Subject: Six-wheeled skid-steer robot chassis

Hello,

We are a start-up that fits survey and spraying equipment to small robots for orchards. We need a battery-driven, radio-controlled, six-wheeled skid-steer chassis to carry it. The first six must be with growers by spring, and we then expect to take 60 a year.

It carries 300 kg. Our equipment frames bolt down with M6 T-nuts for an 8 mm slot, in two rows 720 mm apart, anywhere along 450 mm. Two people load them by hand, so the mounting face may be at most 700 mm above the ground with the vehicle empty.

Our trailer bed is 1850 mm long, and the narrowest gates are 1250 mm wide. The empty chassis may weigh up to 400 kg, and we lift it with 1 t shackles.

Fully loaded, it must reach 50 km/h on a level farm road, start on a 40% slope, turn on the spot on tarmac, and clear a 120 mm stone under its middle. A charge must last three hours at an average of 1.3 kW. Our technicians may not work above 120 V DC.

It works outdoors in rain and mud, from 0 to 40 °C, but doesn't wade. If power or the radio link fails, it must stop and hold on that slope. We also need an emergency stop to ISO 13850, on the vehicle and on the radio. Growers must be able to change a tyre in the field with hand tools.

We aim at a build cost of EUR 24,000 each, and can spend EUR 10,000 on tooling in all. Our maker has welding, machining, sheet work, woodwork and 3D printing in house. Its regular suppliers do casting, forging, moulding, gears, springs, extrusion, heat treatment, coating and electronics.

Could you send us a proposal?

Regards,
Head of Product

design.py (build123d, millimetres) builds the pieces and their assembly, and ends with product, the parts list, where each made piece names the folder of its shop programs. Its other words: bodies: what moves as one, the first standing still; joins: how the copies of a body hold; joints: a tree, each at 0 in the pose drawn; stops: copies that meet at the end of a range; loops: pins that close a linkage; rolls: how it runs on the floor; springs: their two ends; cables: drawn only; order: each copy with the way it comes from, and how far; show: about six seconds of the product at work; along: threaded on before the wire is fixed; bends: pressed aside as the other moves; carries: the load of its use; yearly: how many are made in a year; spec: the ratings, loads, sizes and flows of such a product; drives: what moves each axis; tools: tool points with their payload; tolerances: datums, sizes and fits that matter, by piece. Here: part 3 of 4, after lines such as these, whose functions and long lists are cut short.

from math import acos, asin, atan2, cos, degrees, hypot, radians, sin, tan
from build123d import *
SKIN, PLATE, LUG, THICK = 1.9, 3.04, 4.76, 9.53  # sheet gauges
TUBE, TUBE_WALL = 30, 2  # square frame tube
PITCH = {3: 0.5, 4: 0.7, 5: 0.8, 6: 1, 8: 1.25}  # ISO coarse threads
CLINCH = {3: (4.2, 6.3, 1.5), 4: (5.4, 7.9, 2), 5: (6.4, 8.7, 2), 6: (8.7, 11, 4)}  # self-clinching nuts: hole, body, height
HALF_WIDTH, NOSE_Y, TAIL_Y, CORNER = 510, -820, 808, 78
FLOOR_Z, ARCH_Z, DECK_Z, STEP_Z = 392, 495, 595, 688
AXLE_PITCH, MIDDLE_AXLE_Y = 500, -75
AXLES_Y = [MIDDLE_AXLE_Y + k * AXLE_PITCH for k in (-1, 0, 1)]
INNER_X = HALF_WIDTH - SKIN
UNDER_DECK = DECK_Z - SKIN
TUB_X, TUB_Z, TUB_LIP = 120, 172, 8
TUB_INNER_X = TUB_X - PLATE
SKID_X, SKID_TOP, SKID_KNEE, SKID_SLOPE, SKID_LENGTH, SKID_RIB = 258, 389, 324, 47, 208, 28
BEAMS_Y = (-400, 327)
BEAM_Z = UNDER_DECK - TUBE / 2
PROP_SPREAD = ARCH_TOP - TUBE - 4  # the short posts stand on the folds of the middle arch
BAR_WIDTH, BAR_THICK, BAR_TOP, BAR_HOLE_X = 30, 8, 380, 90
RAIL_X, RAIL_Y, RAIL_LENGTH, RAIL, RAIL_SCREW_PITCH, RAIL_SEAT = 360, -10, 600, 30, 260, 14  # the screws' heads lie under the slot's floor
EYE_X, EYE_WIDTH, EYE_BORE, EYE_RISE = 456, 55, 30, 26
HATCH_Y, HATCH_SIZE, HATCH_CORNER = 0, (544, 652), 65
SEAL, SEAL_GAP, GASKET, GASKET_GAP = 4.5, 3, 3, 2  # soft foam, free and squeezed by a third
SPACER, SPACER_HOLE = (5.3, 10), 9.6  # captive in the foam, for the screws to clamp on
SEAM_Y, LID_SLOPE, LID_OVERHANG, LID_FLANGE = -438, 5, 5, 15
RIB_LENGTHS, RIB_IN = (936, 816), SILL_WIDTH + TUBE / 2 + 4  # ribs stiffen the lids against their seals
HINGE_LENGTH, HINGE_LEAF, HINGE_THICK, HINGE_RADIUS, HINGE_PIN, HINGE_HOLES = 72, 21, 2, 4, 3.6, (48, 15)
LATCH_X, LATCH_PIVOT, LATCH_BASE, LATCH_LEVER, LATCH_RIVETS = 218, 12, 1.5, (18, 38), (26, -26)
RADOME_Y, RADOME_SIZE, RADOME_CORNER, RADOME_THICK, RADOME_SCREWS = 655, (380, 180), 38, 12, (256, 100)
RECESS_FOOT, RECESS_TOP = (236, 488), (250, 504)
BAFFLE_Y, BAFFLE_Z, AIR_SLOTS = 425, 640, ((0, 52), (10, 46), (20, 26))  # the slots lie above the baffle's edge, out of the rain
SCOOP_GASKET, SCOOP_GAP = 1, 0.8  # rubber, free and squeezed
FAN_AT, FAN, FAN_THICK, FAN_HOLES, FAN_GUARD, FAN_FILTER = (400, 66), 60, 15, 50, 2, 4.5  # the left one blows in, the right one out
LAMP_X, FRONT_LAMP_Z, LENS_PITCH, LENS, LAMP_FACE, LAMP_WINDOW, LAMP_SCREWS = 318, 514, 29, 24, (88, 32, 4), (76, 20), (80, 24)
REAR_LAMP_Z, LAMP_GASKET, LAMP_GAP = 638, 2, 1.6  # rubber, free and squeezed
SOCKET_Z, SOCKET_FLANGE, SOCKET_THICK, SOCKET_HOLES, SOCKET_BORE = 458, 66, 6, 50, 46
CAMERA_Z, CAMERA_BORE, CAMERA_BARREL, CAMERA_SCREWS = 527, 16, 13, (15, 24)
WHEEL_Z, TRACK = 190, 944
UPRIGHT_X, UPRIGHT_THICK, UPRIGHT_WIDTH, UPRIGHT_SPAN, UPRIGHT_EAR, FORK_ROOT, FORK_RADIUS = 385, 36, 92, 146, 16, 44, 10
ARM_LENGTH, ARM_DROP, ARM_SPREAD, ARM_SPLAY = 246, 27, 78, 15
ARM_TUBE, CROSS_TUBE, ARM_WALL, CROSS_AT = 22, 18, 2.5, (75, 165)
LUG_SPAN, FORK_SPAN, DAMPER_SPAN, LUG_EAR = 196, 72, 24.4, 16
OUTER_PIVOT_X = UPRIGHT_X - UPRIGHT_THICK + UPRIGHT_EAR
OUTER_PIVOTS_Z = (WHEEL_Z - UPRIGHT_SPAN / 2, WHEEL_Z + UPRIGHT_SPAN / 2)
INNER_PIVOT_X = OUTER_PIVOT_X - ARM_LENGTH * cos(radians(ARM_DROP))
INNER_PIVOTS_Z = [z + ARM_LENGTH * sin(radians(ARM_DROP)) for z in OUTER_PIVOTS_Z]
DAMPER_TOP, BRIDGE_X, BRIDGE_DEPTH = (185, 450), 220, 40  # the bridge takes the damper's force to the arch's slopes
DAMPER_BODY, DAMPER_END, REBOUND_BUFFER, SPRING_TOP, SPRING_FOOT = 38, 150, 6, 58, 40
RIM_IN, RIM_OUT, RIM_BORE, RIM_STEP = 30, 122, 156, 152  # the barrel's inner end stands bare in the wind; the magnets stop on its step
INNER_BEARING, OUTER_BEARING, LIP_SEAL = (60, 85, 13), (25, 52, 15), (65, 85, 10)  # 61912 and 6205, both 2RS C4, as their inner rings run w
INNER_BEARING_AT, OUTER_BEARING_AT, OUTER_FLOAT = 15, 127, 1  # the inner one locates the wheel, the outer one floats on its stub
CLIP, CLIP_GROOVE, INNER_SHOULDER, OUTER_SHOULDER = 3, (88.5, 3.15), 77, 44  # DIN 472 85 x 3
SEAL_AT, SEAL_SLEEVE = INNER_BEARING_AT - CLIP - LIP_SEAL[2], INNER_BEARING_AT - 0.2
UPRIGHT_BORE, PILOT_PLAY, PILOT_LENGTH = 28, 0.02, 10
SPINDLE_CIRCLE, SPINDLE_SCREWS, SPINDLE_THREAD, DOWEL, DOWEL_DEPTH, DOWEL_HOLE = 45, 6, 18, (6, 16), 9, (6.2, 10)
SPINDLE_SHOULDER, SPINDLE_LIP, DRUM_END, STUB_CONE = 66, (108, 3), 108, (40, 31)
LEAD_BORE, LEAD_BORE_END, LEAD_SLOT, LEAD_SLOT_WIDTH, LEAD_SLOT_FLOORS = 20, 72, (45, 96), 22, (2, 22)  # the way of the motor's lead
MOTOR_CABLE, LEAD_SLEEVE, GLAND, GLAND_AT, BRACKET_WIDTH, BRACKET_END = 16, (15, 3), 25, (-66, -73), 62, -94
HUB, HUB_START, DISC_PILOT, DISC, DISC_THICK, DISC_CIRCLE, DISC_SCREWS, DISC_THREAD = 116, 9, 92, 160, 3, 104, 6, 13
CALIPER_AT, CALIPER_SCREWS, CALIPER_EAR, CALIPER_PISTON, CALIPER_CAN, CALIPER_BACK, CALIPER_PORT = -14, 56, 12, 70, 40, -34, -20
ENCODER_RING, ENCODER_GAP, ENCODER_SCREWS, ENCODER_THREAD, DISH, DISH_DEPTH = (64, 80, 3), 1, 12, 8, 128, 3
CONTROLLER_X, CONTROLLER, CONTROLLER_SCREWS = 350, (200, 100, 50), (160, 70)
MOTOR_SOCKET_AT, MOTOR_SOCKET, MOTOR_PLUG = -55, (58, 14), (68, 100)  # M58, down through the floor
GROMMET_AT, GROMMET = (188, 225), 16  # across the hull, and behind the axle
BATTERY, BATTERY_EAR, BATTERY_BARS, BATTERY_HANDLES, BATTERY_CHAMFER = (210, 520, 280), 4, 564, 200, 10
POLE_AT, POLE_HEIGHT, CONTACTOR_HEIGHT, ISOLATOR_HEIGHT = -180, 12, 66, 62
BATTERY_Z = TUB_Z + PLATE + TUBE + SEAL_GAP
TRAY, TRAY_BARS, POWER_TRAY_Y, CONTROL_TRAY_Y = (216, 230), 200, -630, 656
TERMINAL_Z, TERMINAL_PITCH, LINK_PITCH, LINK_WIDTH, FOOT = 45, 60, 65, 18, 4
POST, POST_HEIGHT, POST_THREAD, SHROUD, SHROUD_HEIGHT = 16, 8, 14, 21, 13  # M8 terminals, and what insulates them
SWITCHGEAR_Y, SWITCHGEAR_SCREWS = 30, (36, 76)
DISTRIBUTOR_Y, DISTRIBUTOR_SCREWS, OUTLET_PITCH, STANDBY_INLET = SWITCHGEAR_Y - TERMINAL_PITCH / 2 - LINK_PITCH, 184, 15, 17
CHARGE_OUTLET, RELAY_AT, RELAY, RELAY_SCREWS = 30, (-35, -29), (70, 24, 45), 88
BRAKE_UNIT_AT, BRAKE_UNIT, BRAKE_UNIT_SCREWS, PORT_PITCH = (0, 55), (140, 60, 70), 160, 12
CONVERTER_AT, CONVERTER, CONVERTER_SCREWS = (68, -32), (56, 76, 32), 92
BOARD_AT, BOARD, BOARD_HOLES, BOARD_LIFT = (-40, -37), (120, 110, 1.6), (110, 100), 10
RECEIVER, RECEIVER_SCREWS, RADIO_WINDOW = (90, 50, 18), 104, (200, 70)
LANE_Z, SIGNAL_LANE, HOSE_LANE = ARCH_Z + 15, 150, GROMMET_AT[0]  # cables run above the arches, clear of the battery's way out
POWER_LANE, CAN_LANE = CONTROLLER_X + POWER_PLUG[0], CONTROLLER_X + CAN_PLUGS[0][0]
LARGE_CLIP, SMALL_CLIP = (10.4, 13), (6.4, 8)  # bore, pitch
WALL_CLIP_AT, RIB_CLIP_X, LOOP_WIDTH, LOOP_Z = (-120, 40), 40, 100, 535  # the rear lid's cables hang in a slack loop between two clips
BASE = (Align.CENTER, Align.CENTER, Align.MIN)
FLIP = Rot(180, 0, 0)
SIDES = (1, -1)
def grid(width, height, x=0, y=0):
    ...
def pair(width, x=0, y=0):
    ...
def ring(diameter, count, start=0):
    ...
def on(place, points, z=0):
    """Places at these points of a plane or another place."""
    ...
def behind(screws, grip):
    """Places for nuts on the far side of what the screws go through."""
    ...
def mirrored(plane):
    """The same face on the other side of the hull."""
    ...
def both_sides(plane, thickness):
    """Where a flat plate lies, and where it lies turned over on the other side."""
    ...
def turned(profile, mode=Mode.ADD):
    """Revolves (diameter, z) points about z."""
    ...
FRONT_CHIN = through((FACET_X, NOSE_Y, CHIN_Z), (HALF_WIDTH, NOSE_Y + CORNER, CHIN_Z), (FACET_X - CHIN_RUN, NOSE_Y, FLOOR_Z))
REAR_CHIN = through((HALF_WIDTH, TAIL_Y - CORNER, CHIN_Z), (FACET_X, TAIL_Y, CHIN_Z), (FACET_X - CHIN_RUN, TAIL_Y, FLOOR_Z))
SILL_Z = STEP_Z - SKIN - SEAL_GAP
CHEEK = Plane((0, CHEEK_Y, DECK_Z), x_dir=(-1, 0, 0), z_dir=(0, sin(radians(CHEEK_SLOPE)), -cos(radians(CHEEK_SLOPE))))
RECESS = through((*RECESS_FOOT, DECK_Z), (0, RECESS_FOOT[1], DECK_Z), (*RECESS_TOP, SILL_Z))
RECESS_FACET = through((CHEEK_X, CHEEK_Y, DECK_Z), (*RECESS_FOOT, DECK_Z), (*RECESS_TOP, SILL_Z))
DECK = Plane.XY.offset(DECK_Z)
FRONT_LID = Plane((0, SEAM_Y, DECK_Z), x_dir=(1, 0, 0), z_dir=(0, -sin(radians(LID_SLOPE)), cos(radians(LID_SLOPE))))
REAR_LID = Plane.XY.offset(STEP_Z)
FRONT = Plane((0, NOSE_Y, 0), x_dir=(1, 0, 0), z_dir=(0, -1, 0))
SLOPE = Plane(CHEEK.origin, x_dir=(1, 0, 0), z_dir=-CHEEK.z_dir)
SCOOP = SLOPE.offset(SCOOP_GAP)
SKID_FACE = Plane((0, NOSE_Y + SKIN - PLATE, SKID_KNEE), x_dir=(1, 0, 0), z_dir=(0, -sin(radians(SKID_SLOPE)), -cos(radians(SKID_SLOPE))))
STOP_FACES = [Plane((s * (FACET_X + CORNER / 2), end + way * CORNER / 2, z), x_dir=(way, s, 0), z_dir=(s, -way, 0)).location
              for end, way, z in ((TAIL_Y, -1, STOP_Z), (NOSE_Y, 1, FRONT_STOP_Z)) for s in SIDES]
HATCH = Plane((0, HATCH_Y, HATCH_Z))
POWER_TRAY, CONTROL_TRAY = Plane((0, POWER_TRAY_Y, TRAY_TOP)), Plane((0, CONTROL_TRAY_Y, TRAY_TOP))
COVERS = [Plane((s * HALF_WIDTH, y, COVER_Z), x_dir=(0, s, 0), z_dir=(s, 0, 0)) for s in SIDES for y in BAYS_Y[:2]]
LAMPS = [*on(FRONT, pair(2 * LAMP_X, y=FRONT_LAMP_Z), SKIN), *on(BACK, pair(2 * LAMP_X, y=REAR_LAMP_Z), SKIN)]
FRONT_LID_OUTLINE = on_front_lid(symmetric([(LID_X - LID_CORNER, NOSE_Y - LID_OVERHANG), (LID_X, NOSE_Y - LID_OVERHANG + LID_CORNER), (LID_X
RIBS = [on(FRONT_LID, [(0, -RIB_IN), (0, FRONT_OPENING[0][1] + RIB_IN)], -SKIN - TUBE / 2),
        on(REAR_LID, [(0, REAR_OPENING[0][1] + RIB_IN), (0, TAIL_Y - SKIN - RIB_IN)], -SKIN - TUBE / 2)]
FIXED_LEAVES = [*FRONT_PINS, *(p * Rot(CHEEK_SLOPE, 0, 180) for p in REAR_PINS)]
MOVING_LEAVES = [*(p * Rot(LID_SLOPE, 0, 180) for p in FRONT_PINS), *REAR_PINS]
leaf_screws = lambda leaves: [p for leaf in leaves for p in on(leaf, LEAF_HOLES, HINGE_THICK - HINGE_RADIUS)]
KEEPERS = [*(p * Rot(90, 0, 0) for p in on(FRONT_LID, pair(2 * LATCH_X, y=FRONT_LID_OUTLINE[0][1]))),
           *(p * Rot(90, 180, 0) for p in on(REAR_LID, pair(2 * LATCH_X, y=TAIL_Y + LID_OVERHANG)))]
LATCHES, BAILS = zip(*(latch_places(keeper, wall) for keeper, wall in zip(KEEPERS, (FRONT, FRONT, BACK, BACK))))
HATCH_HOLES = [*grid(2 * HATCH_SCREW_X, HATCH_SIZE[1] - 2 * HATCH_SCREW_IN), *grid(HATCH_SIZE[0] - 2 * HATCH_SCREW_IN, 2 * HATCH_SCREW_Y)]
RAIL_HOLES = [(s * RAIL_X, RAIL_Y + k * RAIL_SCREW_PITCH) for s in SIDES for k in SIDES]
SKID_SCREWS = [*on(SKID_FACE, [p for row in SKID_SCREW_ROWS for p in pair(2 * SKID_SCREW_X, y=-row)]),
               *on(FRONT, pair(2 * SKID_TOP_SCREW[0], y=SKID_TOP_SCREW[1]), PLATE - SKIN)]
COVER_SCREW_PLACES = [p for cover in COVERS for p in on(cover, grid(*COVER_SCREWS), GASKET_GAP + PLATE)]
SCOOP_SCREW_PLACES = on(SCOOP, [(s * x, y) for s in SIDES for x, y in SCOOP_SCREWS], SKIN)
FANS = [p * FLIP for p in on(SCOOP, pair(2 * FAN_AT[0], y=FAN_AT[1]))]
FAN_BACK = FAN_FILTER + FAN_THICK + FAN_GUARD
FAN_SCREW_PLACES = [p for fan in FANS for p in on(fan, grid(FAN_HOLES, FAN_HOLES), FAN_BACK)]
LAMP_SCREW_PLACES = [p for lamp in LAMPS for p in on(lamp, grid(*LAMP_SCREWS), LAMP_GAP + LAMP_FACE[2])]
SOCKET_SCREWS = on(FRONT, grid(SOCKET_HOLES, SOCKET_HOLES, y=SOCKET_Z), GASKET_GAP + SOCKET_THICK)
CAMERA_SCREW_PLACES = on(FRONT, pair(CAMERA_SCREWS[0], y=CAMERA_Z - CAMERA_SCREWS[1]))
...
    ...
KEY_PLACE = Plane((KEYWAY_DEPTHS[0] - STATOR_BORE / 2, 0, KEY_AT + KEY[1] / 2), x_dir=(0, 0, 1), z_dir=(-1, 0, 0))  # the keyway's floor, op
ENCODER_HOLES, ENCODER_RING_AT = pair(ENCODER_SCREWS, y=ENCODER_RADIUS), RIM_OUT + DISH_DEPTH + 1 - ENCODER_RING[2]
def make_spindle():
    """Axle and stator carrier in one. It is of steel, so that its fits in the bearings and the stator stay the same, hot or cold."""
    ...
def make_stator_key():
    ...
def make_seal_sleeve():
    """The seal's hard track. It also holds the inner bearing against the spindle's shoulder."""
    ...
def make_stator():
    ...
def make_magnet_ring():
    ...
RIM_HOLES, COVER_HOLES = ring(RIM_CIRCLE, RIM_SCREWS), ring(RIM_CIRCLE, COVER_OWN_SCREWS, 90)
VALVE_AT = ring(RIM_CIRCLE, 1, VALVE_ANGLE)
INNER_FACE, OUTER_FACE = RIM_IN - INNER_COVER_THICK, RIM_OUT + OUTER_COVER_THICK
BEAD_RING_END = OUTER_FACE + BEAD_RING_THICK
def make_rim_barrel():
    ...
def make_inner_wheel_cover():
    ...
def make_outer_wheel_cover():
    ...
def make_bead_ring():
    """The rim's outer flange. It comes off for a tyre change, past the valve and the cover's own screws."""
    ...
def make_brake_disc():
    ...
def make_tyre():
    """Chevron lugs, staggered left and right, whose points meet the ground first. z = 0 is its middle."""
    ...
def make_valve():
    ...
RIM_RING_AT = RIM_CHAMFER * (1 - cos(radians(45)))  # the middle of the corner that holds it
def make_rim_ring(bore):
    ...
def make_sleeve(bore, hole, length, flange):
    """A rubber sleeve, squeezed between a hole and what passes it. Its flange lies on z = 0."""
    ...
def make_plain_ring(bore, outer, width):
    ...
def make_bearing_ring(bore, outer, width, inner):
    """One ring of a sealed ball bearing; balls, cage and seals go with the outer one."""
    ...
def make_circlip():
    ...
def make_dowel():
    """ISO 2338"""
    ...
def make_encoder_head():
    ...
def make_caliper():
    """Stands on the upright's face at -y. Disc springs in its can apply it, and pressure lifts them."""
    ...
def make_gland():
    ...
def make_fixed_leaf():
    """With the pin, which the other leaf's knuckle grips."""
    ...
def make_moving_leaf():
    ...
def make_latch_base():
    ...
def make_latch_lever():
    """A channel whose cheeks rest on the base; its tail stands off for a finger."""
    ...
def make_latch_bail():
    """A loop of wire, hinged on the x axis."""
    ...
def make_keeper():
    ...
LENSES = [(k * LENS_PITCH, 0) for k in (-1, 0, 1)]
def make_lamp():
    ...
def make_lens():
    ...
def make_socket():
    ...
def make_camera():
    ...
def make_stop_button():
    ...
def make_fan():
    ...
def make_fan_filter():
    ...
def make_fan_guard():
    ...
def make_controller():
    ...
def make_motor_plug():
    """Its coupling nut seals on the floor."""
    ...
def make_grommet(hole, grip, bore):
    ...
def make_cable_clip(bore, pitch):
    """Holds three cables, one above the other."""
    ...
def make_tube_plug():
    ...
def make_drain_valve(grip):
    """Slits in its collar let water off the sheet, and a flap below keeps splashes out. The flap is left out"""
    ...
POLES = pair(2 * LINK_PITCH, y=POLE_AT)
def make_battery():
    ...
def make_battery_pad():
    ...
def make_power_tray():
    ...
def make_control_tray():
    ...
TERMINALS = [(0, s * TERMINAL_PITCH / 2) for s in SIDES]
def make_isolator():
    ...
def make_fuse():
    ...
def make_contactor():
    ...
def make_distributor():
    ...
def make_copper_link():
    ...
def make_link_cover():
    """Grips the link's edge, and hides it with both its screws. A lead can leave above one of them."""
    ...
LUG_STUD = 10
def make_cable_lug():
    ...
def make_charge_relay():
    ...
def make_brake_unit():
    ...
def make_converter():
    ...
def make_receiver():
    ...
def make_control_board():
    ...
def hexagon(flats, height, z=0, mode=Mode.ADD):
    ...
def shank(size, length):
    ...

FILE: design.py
def make_button_screw(size, length):
    """ISO 7380"""
    head, height, key = {3: (5.7, 1.65, 2), 4: (7.6, 2.2, 2.5), 5: (9.5, 2.75, 3), 6: (10.5, 3.3, 4)}[size]
    with BuildPart() as part:
        turned([(0, height), (head / 2, height), (0.85 * head, 0.55 * height), (head, 0.15 * height), (head, 0), *shank(size, length)])
        hexagon(key, height, height / 3, Mode.SUBTRACT)
    return part.part


def make_cap_screw(size, length):
    """ISO 4762"""
    head, key = {3: (5.5, 2.5), 5: (8.5, 4), 6: (10, 5), 8: (13, 6), 10: (16, 8)}[size]
    with BuildPart() as part:
        turned([(0, size), (head, size), (head, 0), *shank(size, length)])
        hexagon(key, size, size / 2, Mode.SUBTRACT)
    return part.part


def make_nut(size, flats, height, collar=0):
    with BuildPart() as part:
        hexagon(flats, height)
        if collar:
            Cylinder(flats / 2 - 0.5, height + collar, align=BASE)
        Hole(size / 2)
    return part.part


def make_clinch_nut(size):
    hole, body, height = CLINCH[size]
    with BuildPart() as part:
        turned([(size, -0.9), (hole, -0.9), (hole, 0), (body, 0), (body, height), (size, height)])
    return part.part


def make_rivet(grip):
    with BuildPart() as part:
        turned([(0, 1.8), (3.4, 1.2), (5.2, 0), (3, 0), (3, -grip), (5.2, -grip), (3.4, -grip - 1.2), (0, -grip - 1.8)])
    return part.part


def make_tapping_screw():
    with BuildPart() as part:
        turned([(0, 2.2), (4, 2.2), (5.6, 1.2), (5.6, 0), *shank(2.9, 9.5)])
    return part.part


# Where the pieces lie. Corners 1 to 3 are on the left (+x), from the nose back; 4 to 6 on the right.

STATIONS = [(s, y) for s in SIDES for y in AXLES_Y]
CORNERS = [Pos(0, y, 0) * Rot(0, 0, 90 - 90 * s) for s, y in STATIONS]
AXLE = Plane((UPRIGHT_X, 0, WHEEL_Z), x_dir=(0, 0, 1), z_dir=(1, 0, 0)).location
HUBS = [corner * AXLE * Rot(0, 0, 90 - 90 * s) for corner, (s, _) in zip(CORNERS, STATIONS)]
GLANDS = [hub * GLAND_PLACE for hub in HUBS]
TYRES = [Pos(s * TRACK / 2 - UPRIGHT_X, y, 0) * AXLE for s, y in STATIONS]
ARMS = [corner * Pos(INNER_PIVOT_X, 0, z) * Rot(0, ARM_DROP, 0) for corner in CORNERS for z in INNER_PIVOTS_Z]
LOWER_ARMS = ARMS[::2]
DAMPERS = [corner * Pos(DAMPER_TOP[0], 0, DAMPER_TOP[1]) * Rot(0, DAMPER_LEAN, 0) for corner in CORNERS]
ALONG_Y = Rot(-90, 0, 0)
INNER_PIVOTS = [corner * Pos(INNER_PIVOT_X, 0, z) * ALONG_Y for corner in CORNERS for z in INNER_PIVOTS_Z]
OUTER_PIVOTS = [corner * Pos(OUTER_PIVOT_X, 0, z) * ALONG_Y for corner in CORNERS for z in OUTER_PIVOTS_Z]
DAMPER_PIVOTS = [corner * Pos(x, 0, z) * ALONG_Y for corner in CORNERS for x, z in (DAMPER_TOP, damper_foot())]
PIVOT_GRIPS = [(INNER_PIVOTS, LUG_SPAN + 2 * LUG), (OUTER_PIVOTS, UPRIGHT_WIDTH), (DAMPER_PIVOTS, DAMPER_SPAN + 2 * LUG)]  # tightened to 30 N m, on the sleeves
PIVOT_HEADS = [[Pos(p.position) * ALONG_Y * Pos(0, 0, grip / 2) for p in pivots] for pivots, grip in PIVOT_GRIPS]  # all draw out to the rear, away from the skid plate
FRONT_SILL, REAR_SILL = FRONT_LID.offset(-SKIN - SEAL_GAP), Plane.XY.offset(SILL_Z)
BATTERY_PLACE = Pos(0, HATCH_Y, BATTERY_Z)
BOARD_PLACE = CONTROL_TRAY.location * Pos(*BOARD_AT, BOARD_LIFT - PLATE)
RADOME_PLACE, SOCKET_PLACE = Pos(0, RADOME_Y, STEP_Z + GASKET_GAP), FRONT.location * Pos(0, SOCKET_Z, GASKET_GAP)
RECEIVER_PLACE = RADOME_PLACE * FLIP
LAMP_PLACES = [lamp * Pos(0, 0, LAMP_GAP) for lamp in LAMPS]
LINK_ENDS = [((-LINK_PITCH, -1), (0, -1)), ((0, 1), (LINK_PITCH, 1))]
LINK_ENDS = [[(x, SWITCHGEAR_Y + k * TERMINAL_PITCH / 2) for x, k in ends] for ends in LINK_ENDS] + [[(LINK_PITCH, SWITCHGEAR_Y - TERMINAL_PITCH / 2),
        (LINK_PITCH, DISTRIBUTOR_Y)]]
LINKS = [POWER_TRAY.location * Pos((a[0] + b[0]) / 2, (a[1] + b[1]) / 2, TERMINAL_Z) * Rot(0, 0, 90 * (a[0] == b[0])) for a, b in LINK_ENDS]

CABLE_LUGS = [*on(BATTERY_PLACE, POLES, BATTERY[2] + POLE_HEIGHT), *on(POWER_TRAY,
                                                                       [(-LINK_PITCH, SWITCHGEAR_Y + TERMINAL_PITCH / 2), (-LINK_PITCH, DISTRIBUTOR_Y)], TERMINAL_Z)]
clips = lambda lanes: [Pos(s * x, y, ARCH_Z + SKIN) for s in SIDES for x, first in lanes for y in AXLES_Y[first:]]
LARGE_CLIPS, SMALL_CLIPS = clips([(POWER_LANE, 0)]), clips([(SIGNAL_LANE, 0), (HOSE_LANE, 1), (CAN_LANE, 1)])
WALL_CLIP = RECESS.location * Pos(RECESS_FOOT[0] - WALL_CLIP_AT[0], WALL_CLIP_AT[1], SKIN) * Rot(0, 0, 90)
RIB_CLIP = RIBS[1][0] * Pos(RIB_CLIP_X, 0, -TUBE / 2) * FLIP
GASKET_SPACERS = [*behind(COVER_SCREW_PLACES, PLATE), *behind(RADOME_SCREW_PLACES, RADOME_THICK), *behind(SOCKET_SCREWS, SOCKET_THICK)]
UNIT_SCREWS = [*on(POWER_TRAY, POWER_HOLES, FOOT), *on(CONTROL_TRAY, CONTROL_HOLES, FOOT)]
HINGE_SCREWS = leaf_screws(FIXED_LEAVES[:2] + MOVING_LEAVES)
CHEEK_HINGE_SCREWS = leaf_screws(FIXED_LEAVES[2:])
TRAY_SCREWS = [*on(Pos(0, HATCH_Y, BAR_TOP), grid(2 * BAR_HOLE_X, BATTERY_BARS), BATTERY_EAR),
               *(p for t in (POWER_TRAY, CONTROL_TRAY) for p in on(t, grid(2 * BAR_HOLE_X, TRAY_BARS)))]
M3_NUTS = [*behind(LAMP_SCREW_PLACES, LAMP_FACE[2] + LAMP_GAP + 2 * SKIN), *behind(FAN_SCREW_PLACES, FAN_BACK + SKIN)]
M4_NUTS = [*behind(SCOOP_SCREW_PLACES, SCOOP_GAP + 2 * SKIN), *behind(HINGE_SCREWS, HINGE_THICK + SKIN), *behind(CHEEK_HINGE_SCREWS, HINGE_THICK + SCOOP_GAP + 2 * SKIN),
           *behind(SOCKET_SCREWS, SOCKET_THICK + GASKET_GAP + SKIN)]
M5_NUTS = [*behind(COVER_SCREW_PLACES, PLATE + GASKET_GAP + SKIN), *behind(RADOME_SCREW_PLACES, RADOME_THICK + GASKET_GAP + SKIN), *behind(UNIT_SCREWS, FOOT + PLATE)]


def lugs(places, span):
    """Two upright plates to each place, span apart along y."""
    return [place * Plane.XZ.offset(z).location for place in places for z in (span / 2, -span / 2 - LUG)]


def ends(pivots, length):
    return [p * turn * Pos(0, 0, length / 2) for p in pivots for turn in (Location(), FLIP)]


def stations(z, points=((0, 0),), turn=Location()):
    return [p * turn for hub in HUBS for p in on(hub, points, z)]


if __name__ == "__main__":
    def copies_of(piece, places):
        return [place * piece for place in places]

    assembly = Compound(children=[
        Location() * make_belly(),  # Belly-1
        *copies_of(make_tub_wall(), [Plane.YZ.offset(x).location for x in (TUB_INNER_X, -TUB_X)]),  # Tub wall
        Location() * make_left_floor(),  # Left floor-1
        Location() * make_right_floor(),  # Right floor-1
        *copies_of(make_wishbone_lug(), lugs(CORNERS, LUG_SPAN)),  # Wishbone lug
        *copies_of(make_damper_lug(), lugs(CORNERS, DAMPER_SPAN)),  # Damper lug
        *copies_of(make_damper_bridge(), [corner * Plane.YZ.offset(BRIDGE_X).location for corner in CORNERS]),  # Damper bridge
        *copies_of(make_cross_bar(), [Pos(0, y, BAR_TOP) for y in BARS_Y]),  # Cross bar
        *copies_of(make_belly_rib(), BELLY_RIBS),  # Belly rib
        *copies_of(make_post(), [Pos(s * (TUB_INNER_X - TUBE / 2), y, TUB_Z + PLATE + POST_LENGTH / 2) * Rot(0, 90, 0) for s in SIDES for y in BEAMS_Y]),  # Post
        *copies_of(make_short_post(), [Pos(s * RAIL_X, MIDDLE_AXLE_Y + k * PROP_SPREAD / 2, ARCH_Z + SKIN + PROP_LENGTH / 2) * Rot(0, 90, 0) for s in SIDES for k in SIDES]),  # Short post
        *copies_of(make_cross_beam(), [Pos(0, y, BEAM_Z) for y in BEAMS_Y]),  # Cross beam
        *copies_of(make_rail_bearer(), [Pos(s * RAIL_X, BEARER_Y, BEAM_Z) * Rot(0, 0, 90) for s in SIDES]),  # Rail bearer
        Location() * make_nose(),  # Nose-1
        Location() * make_tail(),  # Tail-1
        *copies_of(make_side(), [Plane.YZ.offset(x).location for x in (INNER_X, -HALF_WIDTH)]),  # Side
        *copies_of(make_front_chin(), both_sides(FRONT_CHIN, SKIN)),  # Front chin
        *copies_of(make_rear_chin(), both_sides(REAR_CHIN, SKIN)),  # Rear chin
        Pos(0, 0, UNDER_DECK) * make_deck(),  # Deck-1
        Pos(0, HATCH_Y, DECK_Z) * make_coaming(),  # Coaming-1
        *copies_of(make_lifting_eye(), [Pos(s * EYE_X, y, DECK_Z) * Plane.YZ.offset(-THICK / 2).location for s in SIDES for y in BEAMS_Y]),  # Lifting eye
        RECESS.location * make_step_wall(),  # Step wall-1
        *copies_of(make_step_facet(), both_sides(RECESS_FACET, SKIN)),  # Step facet
        *copies_of(make_cheek(), both_sides(CHEEK, SKIN)),  # Cheek
        FRONT_SILL.offset(-SKIN).location * make_front_sill(),  # Front sill-1
        REAR_SILL.offset(-SKIN).location * make_rear_sill(),  # Rear sill-1
        *copies_of(make_corner_plate(), [lamp * Rot(0, 0, turn) for lamp, turn in zip(LAMPS, (0, 180, 0, 180))]),  # Corner plate
        *copies_of(make_lamp_visor(), LAMPS),  # Lamp visor
        Location() * make_skid_plate(),  # Skid plate-1
        *copies_of(make_skid_rib(), [Plane.YZ.offset(x).location for x in (SKID_X - PLATE, -SKID_X)]),  # Skid rib
        *copies_of(make_button_screw(6, 12), SKID_SCREWS),  # Skid screw, thread lock
        *copies_of(make_scoop_gasket(), both_sides(SLOPE, SCOOP_GASKET)),  # Scoop gasket
        *copies_of(make_scoop_plate(), both_sides(SCOOP, SKIN)),  # Scoop plate
        *copies_of(make_scoop_baffle(), both_sides(Plane.XZ.offset(-BAFFLE_Y), SKIN)),  # Scoop baffle
        Location() * make_left_hood(),  # Left hood-1
        Location() * make_right_hood(),  # Right hood-1
        *copies_of(make_fan_filter(), FANS),  # Fan filter
        *copies_of(make_fan(), [FANS[0] * Pos(0, 0, FAN_FILTER), FANS[1] * Pos(0, 0, FAN_FILTER + FAN_THICK) * FLIP]),  # Fan
        *copies_of(make_fan_guard(), [fan * Pos(0, 0, FAN_FILTER + FAN_THICK) for fan in FANS]),  # Fan guard
        *copies_of(make_cap_screw(3, 25), FAN_SCREW_PLACES),  # Fan screw, thread lock
        *copies_of(make_button_screw(4, 8), SCOOP_SCREW_PLACES + HINGE_SCREWS[:4]),  # Panel screw, thread lock
        Pos(0, HATCH_Y, DECK_Z + THICK) * make_hatch_seal(),  # Hatch seal-1
        *copies_of(make_plain_ring(*SPACER, SEAL_GAP), on(HATCH, HATCH_HOLES, -SKIN - SEAL_GAP)),  # Hatch spacer
        HATCH.location * make_hatch(),  # Hatch-1
        *copies_of(make_button_screw(5, 14), on(HATCH, HATCH_HOLES)),  # Hatch screw, thread lock
        *copies_of(make_cover_gasket(), [cover.location for cover in COVERS]),  # Cover gasket
        *copies_of(make_plain_ring(*SPACER, GASKET_GAP), GASKET_SPACERS),  # Gasket spacer
        *copies_of(make_side_cover(), [cover.offset(GASKET_GAP).location for cover in COVERS]),  # Side cover
        *copies_of(make_button_screw(5, 10), COVER_SCREW_PLACES),  # Cover screw, thread lock
        *copies_of(make_rail(), [Pos(s * RAIL_X, RAIL_Y, DECK_Z + RAIL / 2) * Rot(0, 0, 90) for s in SIDES]),  # Rail
        *copies_of(make_cap_screw(6, 20), on(DECK, RAIL_HOLES, RAIL_SEAT)),  # Rail screw, thread lock
        FRONT_SILL.location * make_front_seal(),  # Front seal-1
        REAR_SILL.location * make_rear_seal(),  # Rear seal-1
        FRONT_LID.location * make_front_lid(),  # Front lid-1
        *copies_of(make_lid_grip(), [FRONT_LID.location * Pos(0, FRONT_LID_OUTLINE[0][1]), Pos(0, TAIL_Y + LID_OVERHANG, STEP_Z) * Rot(0, 0, 180)]),  # Lid grip
        REAR_LID.location * make_rear_lid(),  # Rear lid-1
        *copies_of(make_long_lid_rib(), [ribs[0] for ribs in RIBS]),  # Long lid rib
        *copies_of(make_short_lid_rib(), [ribs[1] for ribs in RIBS]),  # Short lid rib
        *copies_of(make_tube_plug(), [p for ribs in RIBS for rib, length in zip(ribs, RIB_LENGTHS) for p in ends([rib * Rot(0, 90, 0)], length)]),  # Tube plug
        Pos(0, RADOME_Y, STEP_Z) * make_radio_gasket(),  # Radio gasket-1
        RADOME_PLACE * make_radio_cover(),  # Radio cover-1
        *copies_of(make_button_screw(5, 20), RADOME_SCREW_PLACES),  # Radio cover screw, thread lock
        RECEIVER_PLACE * make_receiver(),  # Radio receiver-1
        *copies_of(make_tapping_screw(), on(RECEIVER_PLACE, pair(RECEIVER_SCREWS), 2)),  # Receiver screw
        *copies_of(make_fixed_leaf(), FIXED_LEAVES),  # Hinge fixed leaf
        *copies_of(make_moving_leaf(), MOVING_LEAVES),  # Hinge moving leaf
        *copies_of(make_button_screw(4, 6), HINGE_SCREWS[4:]),  # Lid screw, thread lock
        *copies_of(make_button_screw(4, 10), CHEEK_HINGE_SCREWS),  # Cheek hinge screw, thread lock
        *copies_of(make_latch_base(), LATCHES),  # Latch base
        *copies_of(make_latch_lever(), LATCHES),  # Latch lever
        *copies_of(make_latch_bail(), BAILS),  # Latch bail
        *copies_of(make_keeper(), KEEPERS),  # Latch keeper
        *copies_of(make_rivet(LATCH_BASE + SKIN), LATCH_RIVET_PLACES + KEEPER_RIVET_PLACES),  # Rivet
        *copies_of(make_lamp_gasket(), LAMPS),  # Lamp gasket
        *copies_of(make_lamp(), LAMP_PLACES),  # Lamp
        *copies_of(make_lens(), on(LAMP_PLACES[0], LENSES[::2], LAMP_FACE[2]) + on(LAMP_PLACES[1], LENSES, LAMP_FACE[2])),  # White lens
        *copies_of(make_lens(), on(LAMP_PLACES[0], LENSES[1:2], LAMP_FACE[2]) + [p for lamp in LAMP_PLACES[2:] for p in on(lamp, LENSES, LAMP_FACE[2])]),  # Red lens
        *copies_of(make_button_screw(3, 12), LAMP_SCREW_PLACES),  # Lamp screw, thread lock
        FRONT.location * Pos(0, SOCKET_Z) * make_socket_gasket(),  # Socket gasket-1
        SOCKET_PLACE * make_socket(),  # Charging socket-1
        *copies_of(make_button_screw(4, 12), SOCKET_SCREWS),  # Socket screw, thread lock
        FRONT.location * Pos(0, CAMERA_Z, -SKIN) * make_camera(),  # Camera-1
        FRONT.location * Pos(0, CAMERA_Z) * make_sleeve(CAMERA_BARREL - 0.4, CAMERA_BORE, SKIN, 1.5),  # Camera grommet-1
        *copies_of(make_button_screw(3, 8), CAMERA_SCREW_PLACES),  # Small screw, thread lock
        *copies_of(make_stop_button(), STOP_FACES),  # Emergency stop button
        *copies_of(make_nut(22, 27, 5), behind(STOP_FACES, SKIN)),  # Stop button nut
        *copies_of(make_clinch_nut(3), M3_NUTS),  # Clinch nut M3
        *copies_of(make_clinch_nut(4), M4_NUTS),  # Clinch nut M4
        *copies_of(make_clinch_nut(5), M5_NUTS),  # Clinch nut M5
        *copies_of(make_clinch_nut(6), behind(SKID_SCREWS, 2 * PLATE) + behind(on(DECK, RAIL_HOLES), SKIN)),  # Clinch nut M6

        *copies_of(make_pivot_tube(), INNER_PIVOTS),  # Pivot tube
        *copies_of(make_arm_eye(), OUTER_PIVOTS),  # Arm eye
        *copies_of(make_arm_tube(), [arm * turn * Pos(0, ARM_SPREAD, 0) * Rot(0, 0, -ARM_SPLAY) for arm in ARMS for turn in (Location(), FLIP)]),  # Arm tube
        *copies_of(make_long_cross_tube(), [arm * Pos(CROSS_AT[0], -arm_spread(CROSS_AT[0]), 0) * Rot(0, 0, 90) for arm in LOWER_ARMS]),  # Long cross tube
        *copies_of(make_short_cross_tube(), [arm * Pos(CROSS_AT[1], -arm_spread(CROSS_AT[1]), 0) * Rot(0, 0, 90) for arm in LOWER_ARMS]),  # Short cross tube
        *copies_of(make_saddle(), lugs(LOWER_ARMS, DAMPER_SPAN)),  # Saddle
        *copies_of(make_bush(), ends(INNER_PIVOTS, PIVOT_TUBE_LENGTH) + ends(OUTER_PIVOTS, ARM_EYE_LENGTH)),  # Bush
        *copies_of(make_pivot_sleeve(), INNER_PIVOTS),  # Pivot sleeve
        *copies_of(make_upright_sleeve(), OUTER_PIVOTS),  # Upright sleeve
        *copies_of(make_damper_sleeve(), DAMPER_PIVOTS),  # Damper sleeve
        *copies_of(make_cap_screw(10, 220), PIVOT_HEADS[0]),  # Pivot bolt
        *copies_of(make_cap_screw(10, 110), PIVOT_HEADS[1]),  # Upright bolt
        *copies_of(make_cap_screw(10, 50), PIVOT_HEADS[2]),  # Damper bolt
        *copies_of(make_nut(10, 16, 8.4, 3), [p for heads, (_, grip) in zip(PIVOT_HEADS, PIVOT_GRIPS) for p in behind(heads, grip)]),  # Lock nut
        *copies_of(make_damper_body(), DAMPERS),  # Damper body
        *copies_of(make_damper_rod(), DAMPERS),  # Damper rod
        *copies_of(make_bump_buffer(), [p * Pos(0, 0, BUFFER_FOOT) for p in DAMPERS]),  # Bump buffer
        *copies_of(make_preload_ring(), [p * Pos(0, 0, -SPRING_TOP) for p in DAMPERS]),  # Preload ring
        *copies_of(make_spring(), [p * Pos(0, 0, -SPRING_TOP - SPRING_LENGTH) for p in DAMPERS]),  # Spring
        *copies_of(make_upright(), HUBS),  # Upright
        *copies_of(make_caliper(), HUBS),  # Brake caliper
        *copies_of(make_cap_screw(6, 25), [hub * p * Pos(0, 0, CALIPER_EAR) for hub in HUBS for p in CALIPER_HOLES]),  # Caliper screw, thread lock
        *copies_of(make_lead_bracket(), HUBS),  # Lead bracket
        *copies_of(make_gland(), GLANDS),  # Cable gland
        *copies_of(make_nut(GLAND, 30, 4), behind(GLANDS, PLATE)),  # Gland nut

        *copies_of(make_spindle(), HUBS),  # Spindle
        *copies_of(make_dowel(), stations(-DOWEL[1] / 2, DOWEL_AT)),  # Spindle dowel
        *copies_of(make_cap_screw(8, 55), stations(-UPRIGHT_THICK - PLATE, SPINDLE_HOLES, FLIP)),  # Spindle screw, thread lock
        *copies_of(make_sleeve(MOTOR_CABLE, LEAD_BORE, *LEAD_SLEEVE), stations(-PILOT_LENGTH, turn=FLIP)),  # Cable sleeve
        *copies_of(make_seal_sleeve(), stations(INNER_BEARING_AT - SEAL_SLEEVE / 2)),  # Seal sleeve
        *copies_of(make_circlip(), stations(INNER_BEARING_AT - CLIP)),  # Circlip
        *copies_of(make_stator_key(), [hub * KEY_PLACE.location for hub in HUBS]),  # Stator key
        *copies_of(make_stator(), HUBS),  # Motor stator
        *copies_of(make_magnet_ring(), HUBS),  # Motor rotor
        *copies_of(make_encoder_head(), stations(DRUM_END)),  # Encoder head
        *copies_of(make_cap_screw(3, 10), stations(DRUM_END + 3, ENCODER_HOLES)),  # Encoder screw, thread lock
        *copies_of(make_plain_ring(*ENCODER_RING), stations(ENCODER_RING_AT)),  # Encoder ring
        *copies_of(make_bearing_ring(*INNER_BEARING, inner=True), stations(INNER_BEARING_AT)),  # Inner bearing inner ring
        *copies_of(make_bearing_ring(*INNER_BEARING, inner=False), stations(INNER_BEARING_AT)),  # Inner bearing outer ring
        *copies_of(make_bearing_ring(*OUTER_BEARING, inner=True), stations(OUTER_BEARING_AT)),  # Outer bearing inner ring
        *copies_of(make_bearing_ring(*OUTER_BEARING, inner=False), stations(OUTER_BEARING_AT)),  # Outer bearing outer ring
        *copies_of(make_plain_ring(*LIP_SEAL), stations(SEAL_AT)),  # Shaft seal
        *copies_of(make_rim_barrel(), HUBS),  # Rim barrel
        *copies_of(make_rim_ring(RIM_STEP), stations(RIM_IN + RIM_RING_AT)),  # Inner O-ring
        *copies_of(make_rim_ring(RIM_BORE), stations(RIM_OUT - RIM_RING_AT)),  # Outer O-ring
        *copies_of(make_inner_wheel_cover(), HUBS),  # Inner wheel cover
        *copies_of(make_outer_wheel_cover(), HUBS),  # Outer wheel cover
        *copies_of(make_button_screw(5, 16), stations(INNER_FACE, RIM_HOLES, FLIP) + stations(OUTER_FACE, COVER_HOLES)),  # Rim screw, thread lock
        *copies_of(make_valve(), stations(OUTER_FACE, VALVE_AT)),  # Tyre valve
        *copies_of(make_bead_ring(), HUBS),  # Bead ring
        *copies_of(make_button_screw(5, 20), stations(BEAD_RING_END, RIM_HOLES)),  # Bead ring screw, thread lock
        *copies_of(make_tyre(), TYRES),  # Tyre
        *copies_of(make_brake_disc(), stations(HUB_START - DISC_THICK)),  # Brake disc
        *copies_of(make_button_screw(6, 14), stations(HUB_START - DISC_THICK, ring(DISC_CIRCLE, DISC_SCREWS), FLIP)),  # Disc screw, thread lock

        *copies_of(make_controller(), CONTROLLERS),  # Motor controller
        *copies_of(make_button_screw(5, 12), CONTROLLER_SCREW_PLACES),  # Controller screw, thread lock
        *copies_of(make_motor_plug(), MOTOR_PLUGS),  # Motor plug
        *copies_of(make_grommet(GROMMET, SKIN, 6), GROMMETS),  # Grommet
        *copies_of(make_cable_clip(*LARGE_CLIP), LARGE_CLIPS),  # Large cable clip
        *copies_of(make_cable_clip(*SMALL_CLIP), [*SMALL_CLIPS, WALL_CLIP, RIB_CLIP]),  # Small cable clip
        *copies_of(make_drain_valve(PLATE), BELLY_DRAINS),  # Belly drain valve
        *copies_of(make_drain_valve(SKIN), BAY_DRAINS),  # Bay drain valve
        *copies_of(make_battery_pad(), [rib * Pos(0, 0, TUBE / 2) for rib in BELLY_RIBS]),  # Battery pad
        BATTERY_PLACE * make_battery(),  # Battery-1
        POWER_TRAY.location * make_power_tray(),  # Power tray-1
        CONTROL_TRAY.location * make_control_tray(),  # Control tray-1
        *copies_of(make_cap_screw(6, 12), TRAY_SCREWS),  # Tray screw, thread lock
        on(POWER_TRAY, SWITCHGEAR)[0] * make_isolator(),  # Isolator switch-1
        on(POWER_TRAY, SWITCHGEAR)[1] * make_fuse(),  # Main fuse-1
        on(POWER_TRAY, SWITCHGEAR)[2] * make_contactor(),  # Contactor-1
        POWER_TRAY.location * Pos(0, DISTRIBUTOR_Y) * make_distributor(),  # Distribution block-1
        POWER_TRAY.location * Pos(*RELAY_AT) * make_charge_relay(),  # Charge relay-1
        *copies_of(make_copper_link(), LINKS),  # Copper link
        *copies_of(make_cap_screw(8, 12), [p for link in LINKS for p in on(link, pair(LINK_PITCH), PLATE)]),  # Terminal screw, thread lock

        *copies_of(make_link_cover(), LINKS),  # Link cover
        *copies_of(make_cable_lug(), CABLE_LUGS),  # Cable lug
        CONTROL_TRAY.location * Pos(*BRAKE_UNIT_AT) * make_brake_unit(),  # Brake unit-1
        CONTROL_TRAY.location * Pos(*CONVERTER_AT) * make_converter(),  # Converter-1
        *copies_of(make_cap_screw(5, 10), UNIT_SCREWS),  # Unit screw, thread lock
        *copies_of(make_plain_ring(3, 4.2, BOARD_LIFT), on(BOARD_PLACE, grid(*BOARD_HOLES), -BOARD_LIFT)),  # Standoff
        BOARD_PLACE * make_control_board(),  # Control board-1
        *copies_of(make_button_screw(3, 8), on(BOARD_PLACE, grid(*BOARD_HOLES), BOARD[2])),  # Small screw, thread lock
    ])


# Pieces

BLACK, SILVER, BRIGHT = "#2b2c2f paint", "aluminium", "stainless steel"
SHEET, STEEL, LIGHT_SHEET, ALLOY = "steel DC01", "structural steel S355", "aluminium 5052-H32", "aluminium 6061-T6"


def made(material, finish, *names):
    return {name: {"folder": name.lower().replace(" ", "_"), "material": material, "finish": finish} for name in names}


def bought(name, finish, material, grams, **more):
    return {"bought": name, "finish": finish, "material": material, "grams": grams, **more}


def standard(name, *names, finish=BRIGHT):
    return {piece: {"bought": name, "finish": finish} for piece in names}


def thread(size, pitch, start, end, male=False):
    return {"male": male, "d": size, "pitch": pitch, "from": list(start), "to": list(end)}


def threads(size, points, top, bottom):
    return [thread(size, PITCH[size], (x, y, top), (x, y, bottom)) for x, y in points]


def terminals(points, top=TERMINAL_Z):
    return threads(8, points, top, top - POST_THREAD)


MOTOR = "frameless outer-rotor BLDC motor 156 x 76, 96 V 3 kW, 1.15 N m/A, 55 N m rated, 170 N m peak, class H, with keyway, Hall sensors and thermistor"
DAMPER = "coil-over damper 274 x 43 with bump and rebound buffers, steel stop collar and preload ring"
HINGE = "stainless torque hinge 72 x 42, 4 N m"
LATCH = "stainless over-centre draw latch with keeper"
LAMP = "LED lamp, three lenses, 12 V 6 W, IP67"
ENCODER = "magnetic ring encoder 80 x 64, 4096 counts"
THIN_BEARING, SMALL_BEARING = "ball bearing 61912-2RS C4, 60x85x13", "ball bearing 6205-2RS C4, 25x52x15"
STOP = "emergency stop button 22 mm, latching, normally closed, IP65"

PIECES = {
    **made(SHEET, BLACK, "Left floor", "Right floor", "Nose", "Tail", "Side", "Front chin", "Rear chin", "Deck",
           "Step wall", "Step facet", "Cheek", "Front sill", "Rear sill",
           "Corner plate", "Lamp visor", "Scoop plate", "Scoop baffle", "Left hood", "Right hood"),
    **made("mild steel S235", BLACK, "Belly", "Tub wall", "Belly rib", "Skid plate", "Skid rib", "Cross bar", "Post", "Short post", "Cross beam", "Rail bearer", "Coaming"),
    **made("mild steel S235", "blackened steel", "Lead bracket"),
    **made(STEEL, BLACK, "Wishbone lug", "Damper lug", "Damper bridge", "Lifting eye", "Pivot tube", "Arm eye",
           "Arm tube", "Long cross tube", "Short cross tube", "Saddle"),
    **made(LIGHT_SHEET, BLACK, "Hatch", "Side cover", "Front lid", "Lid grip", "Rear lid"),
    **made(LIGHT_SHEET, SILVER, "Power tray", "Control tray"),
    **made("aluminium 6063-T6", SILVER, "Rail", "Long lid rib", "Short lid rib"),
    **made(ALLOY, SILVER, "Outer wheel cover", "Bead ring"),
    **made("steel C45", "zinc steel", "Spindle"),
    **made(ALLOY, "#2b2c2f anodised", "Upright", "Inner wheel cover"),
    **made(STEEL, "zinc steel", "Rim barrel"),
    **made("stainless steel 304", BRIGHT, "Pivot sleeve", "Upright sleeve", "Damper sleeve"),
    **made("stainless steel 420", BRIGHT, "Brake disc", "Seal sleeve"),
    **made("spring steel", BLACK, "Spring"),
    **made("acetal (POM)", "#2b2c2f plastic", "Radio cover"),
    **made("foam", "black foam", "Hatch seal", "Front seal", "Rear seal", "Cover gasket", "Radio gasket", "Socket gasket", "Battery pad"),
    **made("rubber EPDM", "black rubber", "Lamp gasket", "Scoop gasket"),
    **made("copper", "tin", "Copper link"),
    **made("FR4", "green", "Control board"),
    "Tyre": bought("tubeless lug tyre 380 x 122 for a 7 x 2.5 inch rim", "black rubber", "rubber NR", 2700),
    "Tyre valve": bought("Schrader valve, M5 stem with thread sealant", "chrome", "brass", 6, threads=[thread(5, 0.8, (0, 0, 0), (0, 0, -14), True)]),
    "Motor stator": bought(MOTOR, "copper", "electrical steel", 5000),
    "Motor rotor": bought(MOTOR, "nickel", "steel", 820),
    "Encoder head": bought(ENCODER, "black plastic", "PBT-GF30", 4),
    "Encoder ring": bought(ENCODER, "blackened steel", "steel", 38),
    "Inner bearing inner ring": bought(THIN_BEARING, "steel", "bearing steel 100Cr6", 70),
    "Inner bearing outer ring": bought(THIN_BEARING, "steel", "bearing steel 100Cr6", 130),
    "Outer bearing inner ring": bought(SMALL_BEARING, "steel", "bearing steel 100Cr6", 40),
    "Outer bearing outer ring": bought(SMALL_BEARING, "steel", "bearing steel 100Cr6", 90),
    "Stator key": bought("parallel key DIN 6885 A 6x6x63", "steel", "steel C45", 17),
    "Shaft seal": bought("radial shaft seal with dust lip DIN 3760 AS 65x85x10", "black rubber", "rubber FKM", 40),
    "Inner O-ring": bought("O-ring 149 x 1.5, stretched onto its spigot", "black rubber", "rubber NBR", 1),
    "Outer O-ring": bought("O-ring 153 x 1.5, stretched onto its spigot", "black rubber", "rubber NBR", 1),
    "Cable sleeve": bought("cable sealing sleeve 16 x 20", "black rubber", "silicone", 3),
    "Cable gland": bought("cable gland M25x1.5 for 11 to 17 mm", "nickel", "brass", 55, threads=[thread(GLAND, 1.5, (0, 0, 0), (0, 0, -10), True)]),
    "Gland nut": bought("gland lock nut M25x1.5", "nickel", "brass", 10, threads=[thread(GLAND, 1.5, (0, 0, 0), (0, 0, 4))]),
    "Circlip": bought("circlip DIN 472 85x3", "blackened steel", "spring steel", 25, flexible=True),
    "Brake caliper": bought("floating disc brake caliper with pads, spring applied, hydraulically released, radial mount, 150 N m", "black paint", "aluminium", 650),
    "Bush": bought("flanged polymer plain bearing 16x22x23", "black plastic", "acetal (POM)", 7),
    "Damper body": bought(DAMPER, "blackened steel", "steel", 560, threads=[thread(DAMPER_BODY, 1.5, (0, 0, -24), (0, 0, -80), True)]),
    "Damper rod": bought(DAMPER, "chrome", "steel", 380),
    "Bump buffer": bought(DAMPER, "black rubber", "rubber NR", 23),  # 75 Shore A, 3.2 kN when squeezed to the collar
    "Preload ring": bought(DAMPER, SILVER, "aluminium", 48, threads=[thread(DAMPER_BODY, 1.5, (0, 0, 0), (0, 0, 10))]),
    "Hinge fixed leaf": bought(HINGE, BRIGHT, "stainless steel 304", 41),
    "Hinge moving leaf": bought(HINGE, BRIGHT, "stainless steel 304", 26),
    "Latch base": bought(LATCH, BRIGHT, "stainless steel 304", 13),
    "Latch lever": bought(LATCH, BRIGHT, "stainless steel 304", 16),
    "Latch bail": bought(LATCH, BRIGHT, "stainless steel 304", 7),
    "Latch keeper": bought(LATCH, BRIGHT, "stainless steel 304", 6),
    "Lamp": bought(LAMP, "black paint", "aluminium", 110),
    "White lens": bought(LAMP, "white plastic", "PC", 3),
    "Red lens": bought(LAMP, "#e0404a plastic", "PC", 3),
    "Charging socket": bought("charging socket with pilot contacts and spring cap, 150 V 30 A, IP67", "black plastic", "PA6-GF30 V0", 160),
    "Camera": bought("driving camera 12 V 1 W, IP67", "black paint", "aluminium", 55, threads=threads(3, pair(CAMERA_SCREWS[0], y=-CAMERA_SCREWS[1]), 0, -8)),
    "Camera grommet": bought("sleeve grommet 13 x 16", "black rubber", "rubber EPDM", 1),
    "Emergency stop button": bought(STOP, "red plastic", "PA6", 55, threads=[thread(22, 1, (0, 0, 0), (0, 0, -12), True)]),
    "Stop button nut": bought("panel nut M22x1", "black plastic", "PA6", 2, threads=[thread(22, 1, (0, 0, 0), (0, 0, 5))]),
    "Fan": bought("fan 60 x 15, 12 V 2 W, IP55", "black plastic", "PBT-GF30", 45),
    "Fan filter": bought("splash filter for a 60 mm fan", "black plastic", "PA6", 6),
    "Fan guard": bought("finger guard for a 60 mm fan", "black plastic", "PA6", 3),
    "Motor controller": bought("BLDC motor controller 96 V, phases 60 A rated and 160 A peak, supply limited to 30 A, CAN, enable input, IP65", SILVER, "aluminium", 1400,
                               threads=[*threads(5, grid(*CONTROLLER_SCREWS), 0, 12),
                                        thread(MOTOR_SOCKET[0], 2, (MOTOR_SOCKET_AT, 0, 0), (MOTOR_SOCKET_AT, 0, -MOTOR_SOCKET[1]), True)]),
    "Motor plug": bought("keyed hybrid plug M58, 3 x 150 A and 14 signal contacts, IP67", "black paint", "aluminium", 520,
                         threads=[thread(MOTOR_SOCKET[0], 2, (0, 0, 0), (0, 0, 1 - MOTOR_SOCKET[1]))]),
    "Grommet": bought("split sealing grommet 6 x 16", "black rubber", "rubber EPDM", 2),
    "Large cable clip": bought("three-place cable clip for 10 mm, adhesive base", "black plastic", "PA6", 6),
    "Small cable clip": bought("three-place cable clip for 6 mm, adhesive base", "black plastic", "PA6", 4),
    "Tube plug": bought("ribbed insert for square tube 30 x 2", "black plastic", "TPE", 4),
    "Gasket spacer": bought("spacer ring 5.3 x 10 x 2", BRIGHT, "stainless steel 304", 0.9),
    "Hatch spacer": bought("spacer ring 5.3 x 10 x 3", BRIGHT, "stainless steel 304", 1.3),
    "Link cover": bought("insulating cover for an 18 mm busbar link", "red rubber", "silicone", 9),
    "Cable lug": bought("touch-proof cable lug M8 for 35 mm2", "black plastic", "copper", 24, threads=[thread(8, PITCH[8], (0, 0, 0), (0, 0, -LUG_STUD), True)]),
    "Belly drain valve": bought("one-way drain grommet 12, for 3 mm sheet", "black rubber", "rubber EPDM", 1),
    "Bay drain valve": bought("one-way drain grommet 12, for 2 mm sheet", "black rubber", "rubber EPDM", 1),
    "Battery": bought("LiFePO4 battery 102.4 V 50 Ah (5120 Wh), 200 A, with BMS protection and thermistors", "#27496d paint",
                      "steel", 48000, threads=terminals(POLES, BATTERY[2] + POLE_HEIGHT)),
    "Isolator switch": bought("battery isolator switch 150 V 250 A", "red plastic", "PA6-GF30 V0", 260, threads=terminals(TERMINALS)),
    "Main fuse": bought("fuse 200 A 150 V in its holder", "black plastic", "PA6-GF30 V0", 160, threads=terminals(TERMINALS)),
    "Contactor": bought("contactor 150 V 250 A with precharge, coil 12 V 4 W", "white plastic", "PBT-GF30 V0", 380, threads=terminals(TERMINALS)),
    "Distribution block": bought("two-pole distribution block, fuses 6 x 40 A, and 5 A and 32 A with their own inlet, charge terminals for 6 mm2",
                                 "black plastic", "PA6-GF30 V0", 620, threads=terminals(pair(2 * LINK_PITCH))),
    "Charge relay": bought("two-pole charge relay 150 V 40 A, coil 12 V 2 W, with a break contact", "grey plastic", "PBT-GF30 V0", 140),
    "Brake unit": bought("hydraulic brake release unit with proportional valve, pressure sensor and hand pump, six ports, CAN, 12 V 30 W", SILVER, "aluminium", 1900),
    "Converter": bought("isolated DC-DC converter 96 V to 12 V 180 W", SILVER, "aluminium", 340),
    "Radio receiver": bought("radio receiver with stop relay, video link and patch antennas, 12 V 3 W, in a set with a hand-held transmitter with stop button", "grey plastic", "ABS", 90),
    **standard("ISO4762 M10x220", "Pivot bolt", finish="zinc steel"), **standard("ISO4762 M10x110", "Upright bolt", finish="zinc steel"),
    **standard("ISO4762 M10x50", "Damper bolt", finish="zinc steel"),
    **standard("ISO7040 M10", "Lock nut", finish="zinc steel"), **standard("ISO4762 M8x55", "Spindle screw, thread lock", finish="zinc steel"),
    **standard("ISO2338 6x16", "Spindle dowel", finish="steel"),
    **standard("ISO4762 M6x25", "Caliper screw, thread lock"), **standard("ISO4762 M6x20", "Rail screw, thread lock"), **standard("ISO4762 M6x12", "Tray screw, thread lock"),
    **standard("ISO4762 M8x12", "Terminal screw, thread lock"), **standard("ISO4762 M5x10", "Unit screw, thread lock"),
    **standard("ISO4762 M3x25", "Fan screw, thread lock"), **standard("ISO4762 M3x10", "Encoder screw, thread lock"),
    **standard("ISO7380 M6x12", "Skid screw, thread lock"), **standard("ISO7380 M6x14", "Disc screw, thread lock", finish="zinc steel"),
    **standard("ISO7380 M5x20", "Radio cover screw, thread lock", "Bead ring screw, thread lock"), **standard("ISO7380 M5x16", "Rim screw, thread lock"),
    **standard("ISO7380 M5x14", "Hatch screw, thread lock"), **standard("ISO7380 M5x12", "Controller screw, thread lock"),
    **standard("ISO7380 M5x10", "Cover screw, thread lock"),
    **standard("ISO7380 M4x12", "Socket screw, thread lock"), **standard("ISO7380 M4x8", "Panel screw, thread lock"),
    **standard("ISO7380 M4x10", "Cheek hinge screw, thread lock"), **standard("ISO7380 M4x6", "Lid screw, thread lock"),
    **standard("ISO7380 M3x12", "Lamp screw, thread lock"), **standard("ISO7380 M3x8", "Small screw, thread lock"),
    **standard("TAPPING 2.9x9.5", "Receiver screw"), **standard("RIVET 3x3.4", "Rivet"),
    **standard("CLINCH M3", "Clinch nut M3"), **standard("CLINCH M4", "Clinch nut M4"), **standard("CLINCH M5", "Clinch nut M5"),
    **standard("CLINCH M6", "Clinch nut M6"), **standard("STANDOFF M3x10", "Standoff"),
}


# Bodies, joins and the order of assembly

def span(name, first, last=None):
    return [f"{name}-{k}" for k in range(first, (last or first) + 1)]


def share(name, k, count=1, after=0):
    """The copies of a piece that belong to the k-th corner, arm or panel, counted from 0."""
    return span(name, after + k * count + 1, after + (k + 1) * count)


def flat(lists):
    return [item for some in lists for item in some]


UP, DOWN, FORE, AFT = (0, 0, 1), (0, 0, -1), (0, -1, 0), (0, 1, 0)
normal = lambda place: tuple((place if isinstance(place, Plane) else Plane(place)).z_dir)
against = lambda way: tuple(-v for v in way)
outward = lambda k: (SIDES[k], 0, 0)
BODIES, JOINS, JOINTS, LOOPS, STOPS, SPRINGS, DRIVES = {"hull": []}, [], [], [], [], [], []


def put(copies, way=None, travel=60, **more):
    return {"put": [copies] if isinstance(copies, str) else copies, **({"from": way, "travel": travel} if way else {}), **more}


def group(name, *steps):
    return {"group": name, "steps": list(steps)}


def join(kind, copies, *others):
    JOINS.extend([copy, other, kind] for copy in ([copies] if isinstance(copies, str) else copies) for other in others)


def clinched(panel, *sets):
    """A panel with its self-clinching nuts, as a group; each set is the nuts and the way they come from."""
    for nuts, _ in sets:
        join("press", nuts, panel)
    return group(panel, put(panel), *(put(nuts, way, 20) for nuts, way in sets))


def hull_steps():
    """MIG welded: the backbone and frame first, then the skins. The whole is powder coated before anything else goes on,
    with its threads and the faces round the pivot holes masked."""
    m3, m4, m6 = (lambda a, b, size=size: span(f"Clinch nut M{size}", a, b) for size in (3, 4, 6))
    steps = [put("Belly-1"), put(m6(1, 4), against(normal(SKID_FACE)), 20), put(m6(5, 6), AFT, 20), put(span("Belly rib", 1, 3), UP)]
    join("press", m6(1, 6), "Belly-1")
    floors = ("Left floor-1", "Right floor-1")
    for k, floor in enumerate(floors):
        wall = f"Tub wall-{k + 1}"
        steps += [put(wall, outward(k)), put(share("Post", k, 2), UP, 420),
                  put(share("Wishbone lug", k, 6) + share("Damper lug", k, 6), outward(k), 20), put(floor, UP, 140),
                  put(share("Damper bridge", k, 3), DOWN, 120), put(share("Short post", k, 2), UP)]
        join("weld", ["Belly-1", floor, *share("Post", k, 2), *share("Wishbone lug", k, 6), *share("Damper lug", k, 6),
                      *span("Cross bar", 1, 6), *span("Belly rib", 1, 3)], wall)
        join("weld", [*share("Damper lug", k, 6), *share("Damper bridge", k, 3), *share("Short post", k, 2), "Nose-1",
                      "Tail-1", f"Side-{k + 1}", f"Front chin-{k + 1}", f"Rear chin-{k + 1}"], floor)
        join("weld", [f"Post-{2 * k + 1}", f"Rail bearer-{k + 1}", f"Side-{k + 1}", f"Lifting eye-{2 * k + 1}"], "Cross beam-1")
        join("weld", [f"Post-{2 * k + 2}", f"Rail bearer-{k + 1}", f"Side-{k + 1}", f"Lifting eye-{2 * k + 2}"], "Cross beam-2")
        join("weld", ["Nose-1", "Tail-1", "Deck-1", f"Front chin-{k + 1}", f"Rear chin-{k + 1}", f"Cheek-{k + 1}", "Front sill-1", "Rear sill-1"], f"Side-{k + 1}")
        join("weld", share("Short post", k, 2), f"Rail bearer-{k + 1}")
        join("weld", [f"Step facet-{k + 1}", f"Cheek-{k + 1}"], "Rear sill-1")
        join("weld", f"Step facet-{k + 1}", "Step wall-1", f"Cheek-{k + 1}", "Deck-1")
        join("weld", [f"Cheek-{k + 1}", f"Rail bearer-{k + 1}", f"Cross beam-{k + 1}", *share("Lifting eye", k, 2)], "Deck-1")
        join("weld", [f"Front chin-{k + 1}", f"Corner plate-{k + 1}"], "Nose-1")
        join("weld", [f"Rear chin-{k + 1}", f"Corner plate-{k + 3}"], "Tail-1")
    for c in range(len(STATIONS)):
        join("weld", share("Damper lug", c, 2), *share("Damper bridge", c))
    join("weld", span("Post", 1, 4) + span("Belly rib", 1, 3), "Belly-1")
    join("weld", "Nose-1", "Belly-1", "Front sill-1")
    join("weld", "Tail-1", "Belly-1", "Rear sill-1")
    join("weld", "Step wall-1", "Deck-1", "Rear sill-1")
    join("weld", ["Coaming-1", "Front sill-1"], "Deck-1")
    steps += [put(span("Cross bar", 1, 6), outward(0), 250), put(span("Cross beam", 1, 2), UP), put(span("Rail bearer", 1, 2), UP),
              clinched("Nose-1", (m4(25, 28) + m3(1, 8), AFT)), put("@Nose-1", FORE, 120), clinched("Tail-1", (m3(9, 16), FORE)), put("@Tail-1", AFT, 120)]
    for k in range(2):
        side = f"Side-{k + 1}"
        steps += [clinched(side, (share("Clinch nut M5", k, 8), against(outward(k)))), put("@" + side, outward(k)),
                  put(f"Front chin-{k + 1}", against(normal((FRONT_CHIN, mirrored(FRONT_CHIN))[k]))),
                  put(f"Rear chin-{k + 1}", against(normal((REAR_CHIN, mirrored(REAR_CHIN))[k])))]
    steps += [clinched("Deck-1", (m4(9, 12) + m6(7, 10), DOWN)), put("@Deck-1", UP, 120), put("Front sill-1", UP),
              put("Coaming-1", UP), put(span("Lifting eye", 1, 4), UP),
              put("Step wall-1", UP, 120), put(span("Step facet", 1, 2), UP, 120)]
    for k in range(2):
        cheek = f"Cheek-{k + 1}"
        steps += [clinched(cheek, (share("Clinch nut M4", k, 4) + share("Clinch nut M4", k, 2, 20), normal(CHEEK))), put("@" + cheek, normal(SLOPE), 120)]
    steps.append(put("Rear sill-1", UP))
    for k in range(4):
        way = (FORE, AFT)[k // 2]
        steps += [put(f"Corner plate-{k + 1}", way, 180), put(f"Lamp visor-{k + 1}", way)]
        join("weld", f"Lamp visor-{k + 1}", f"Corner plate-{k + 1}")
    return steps
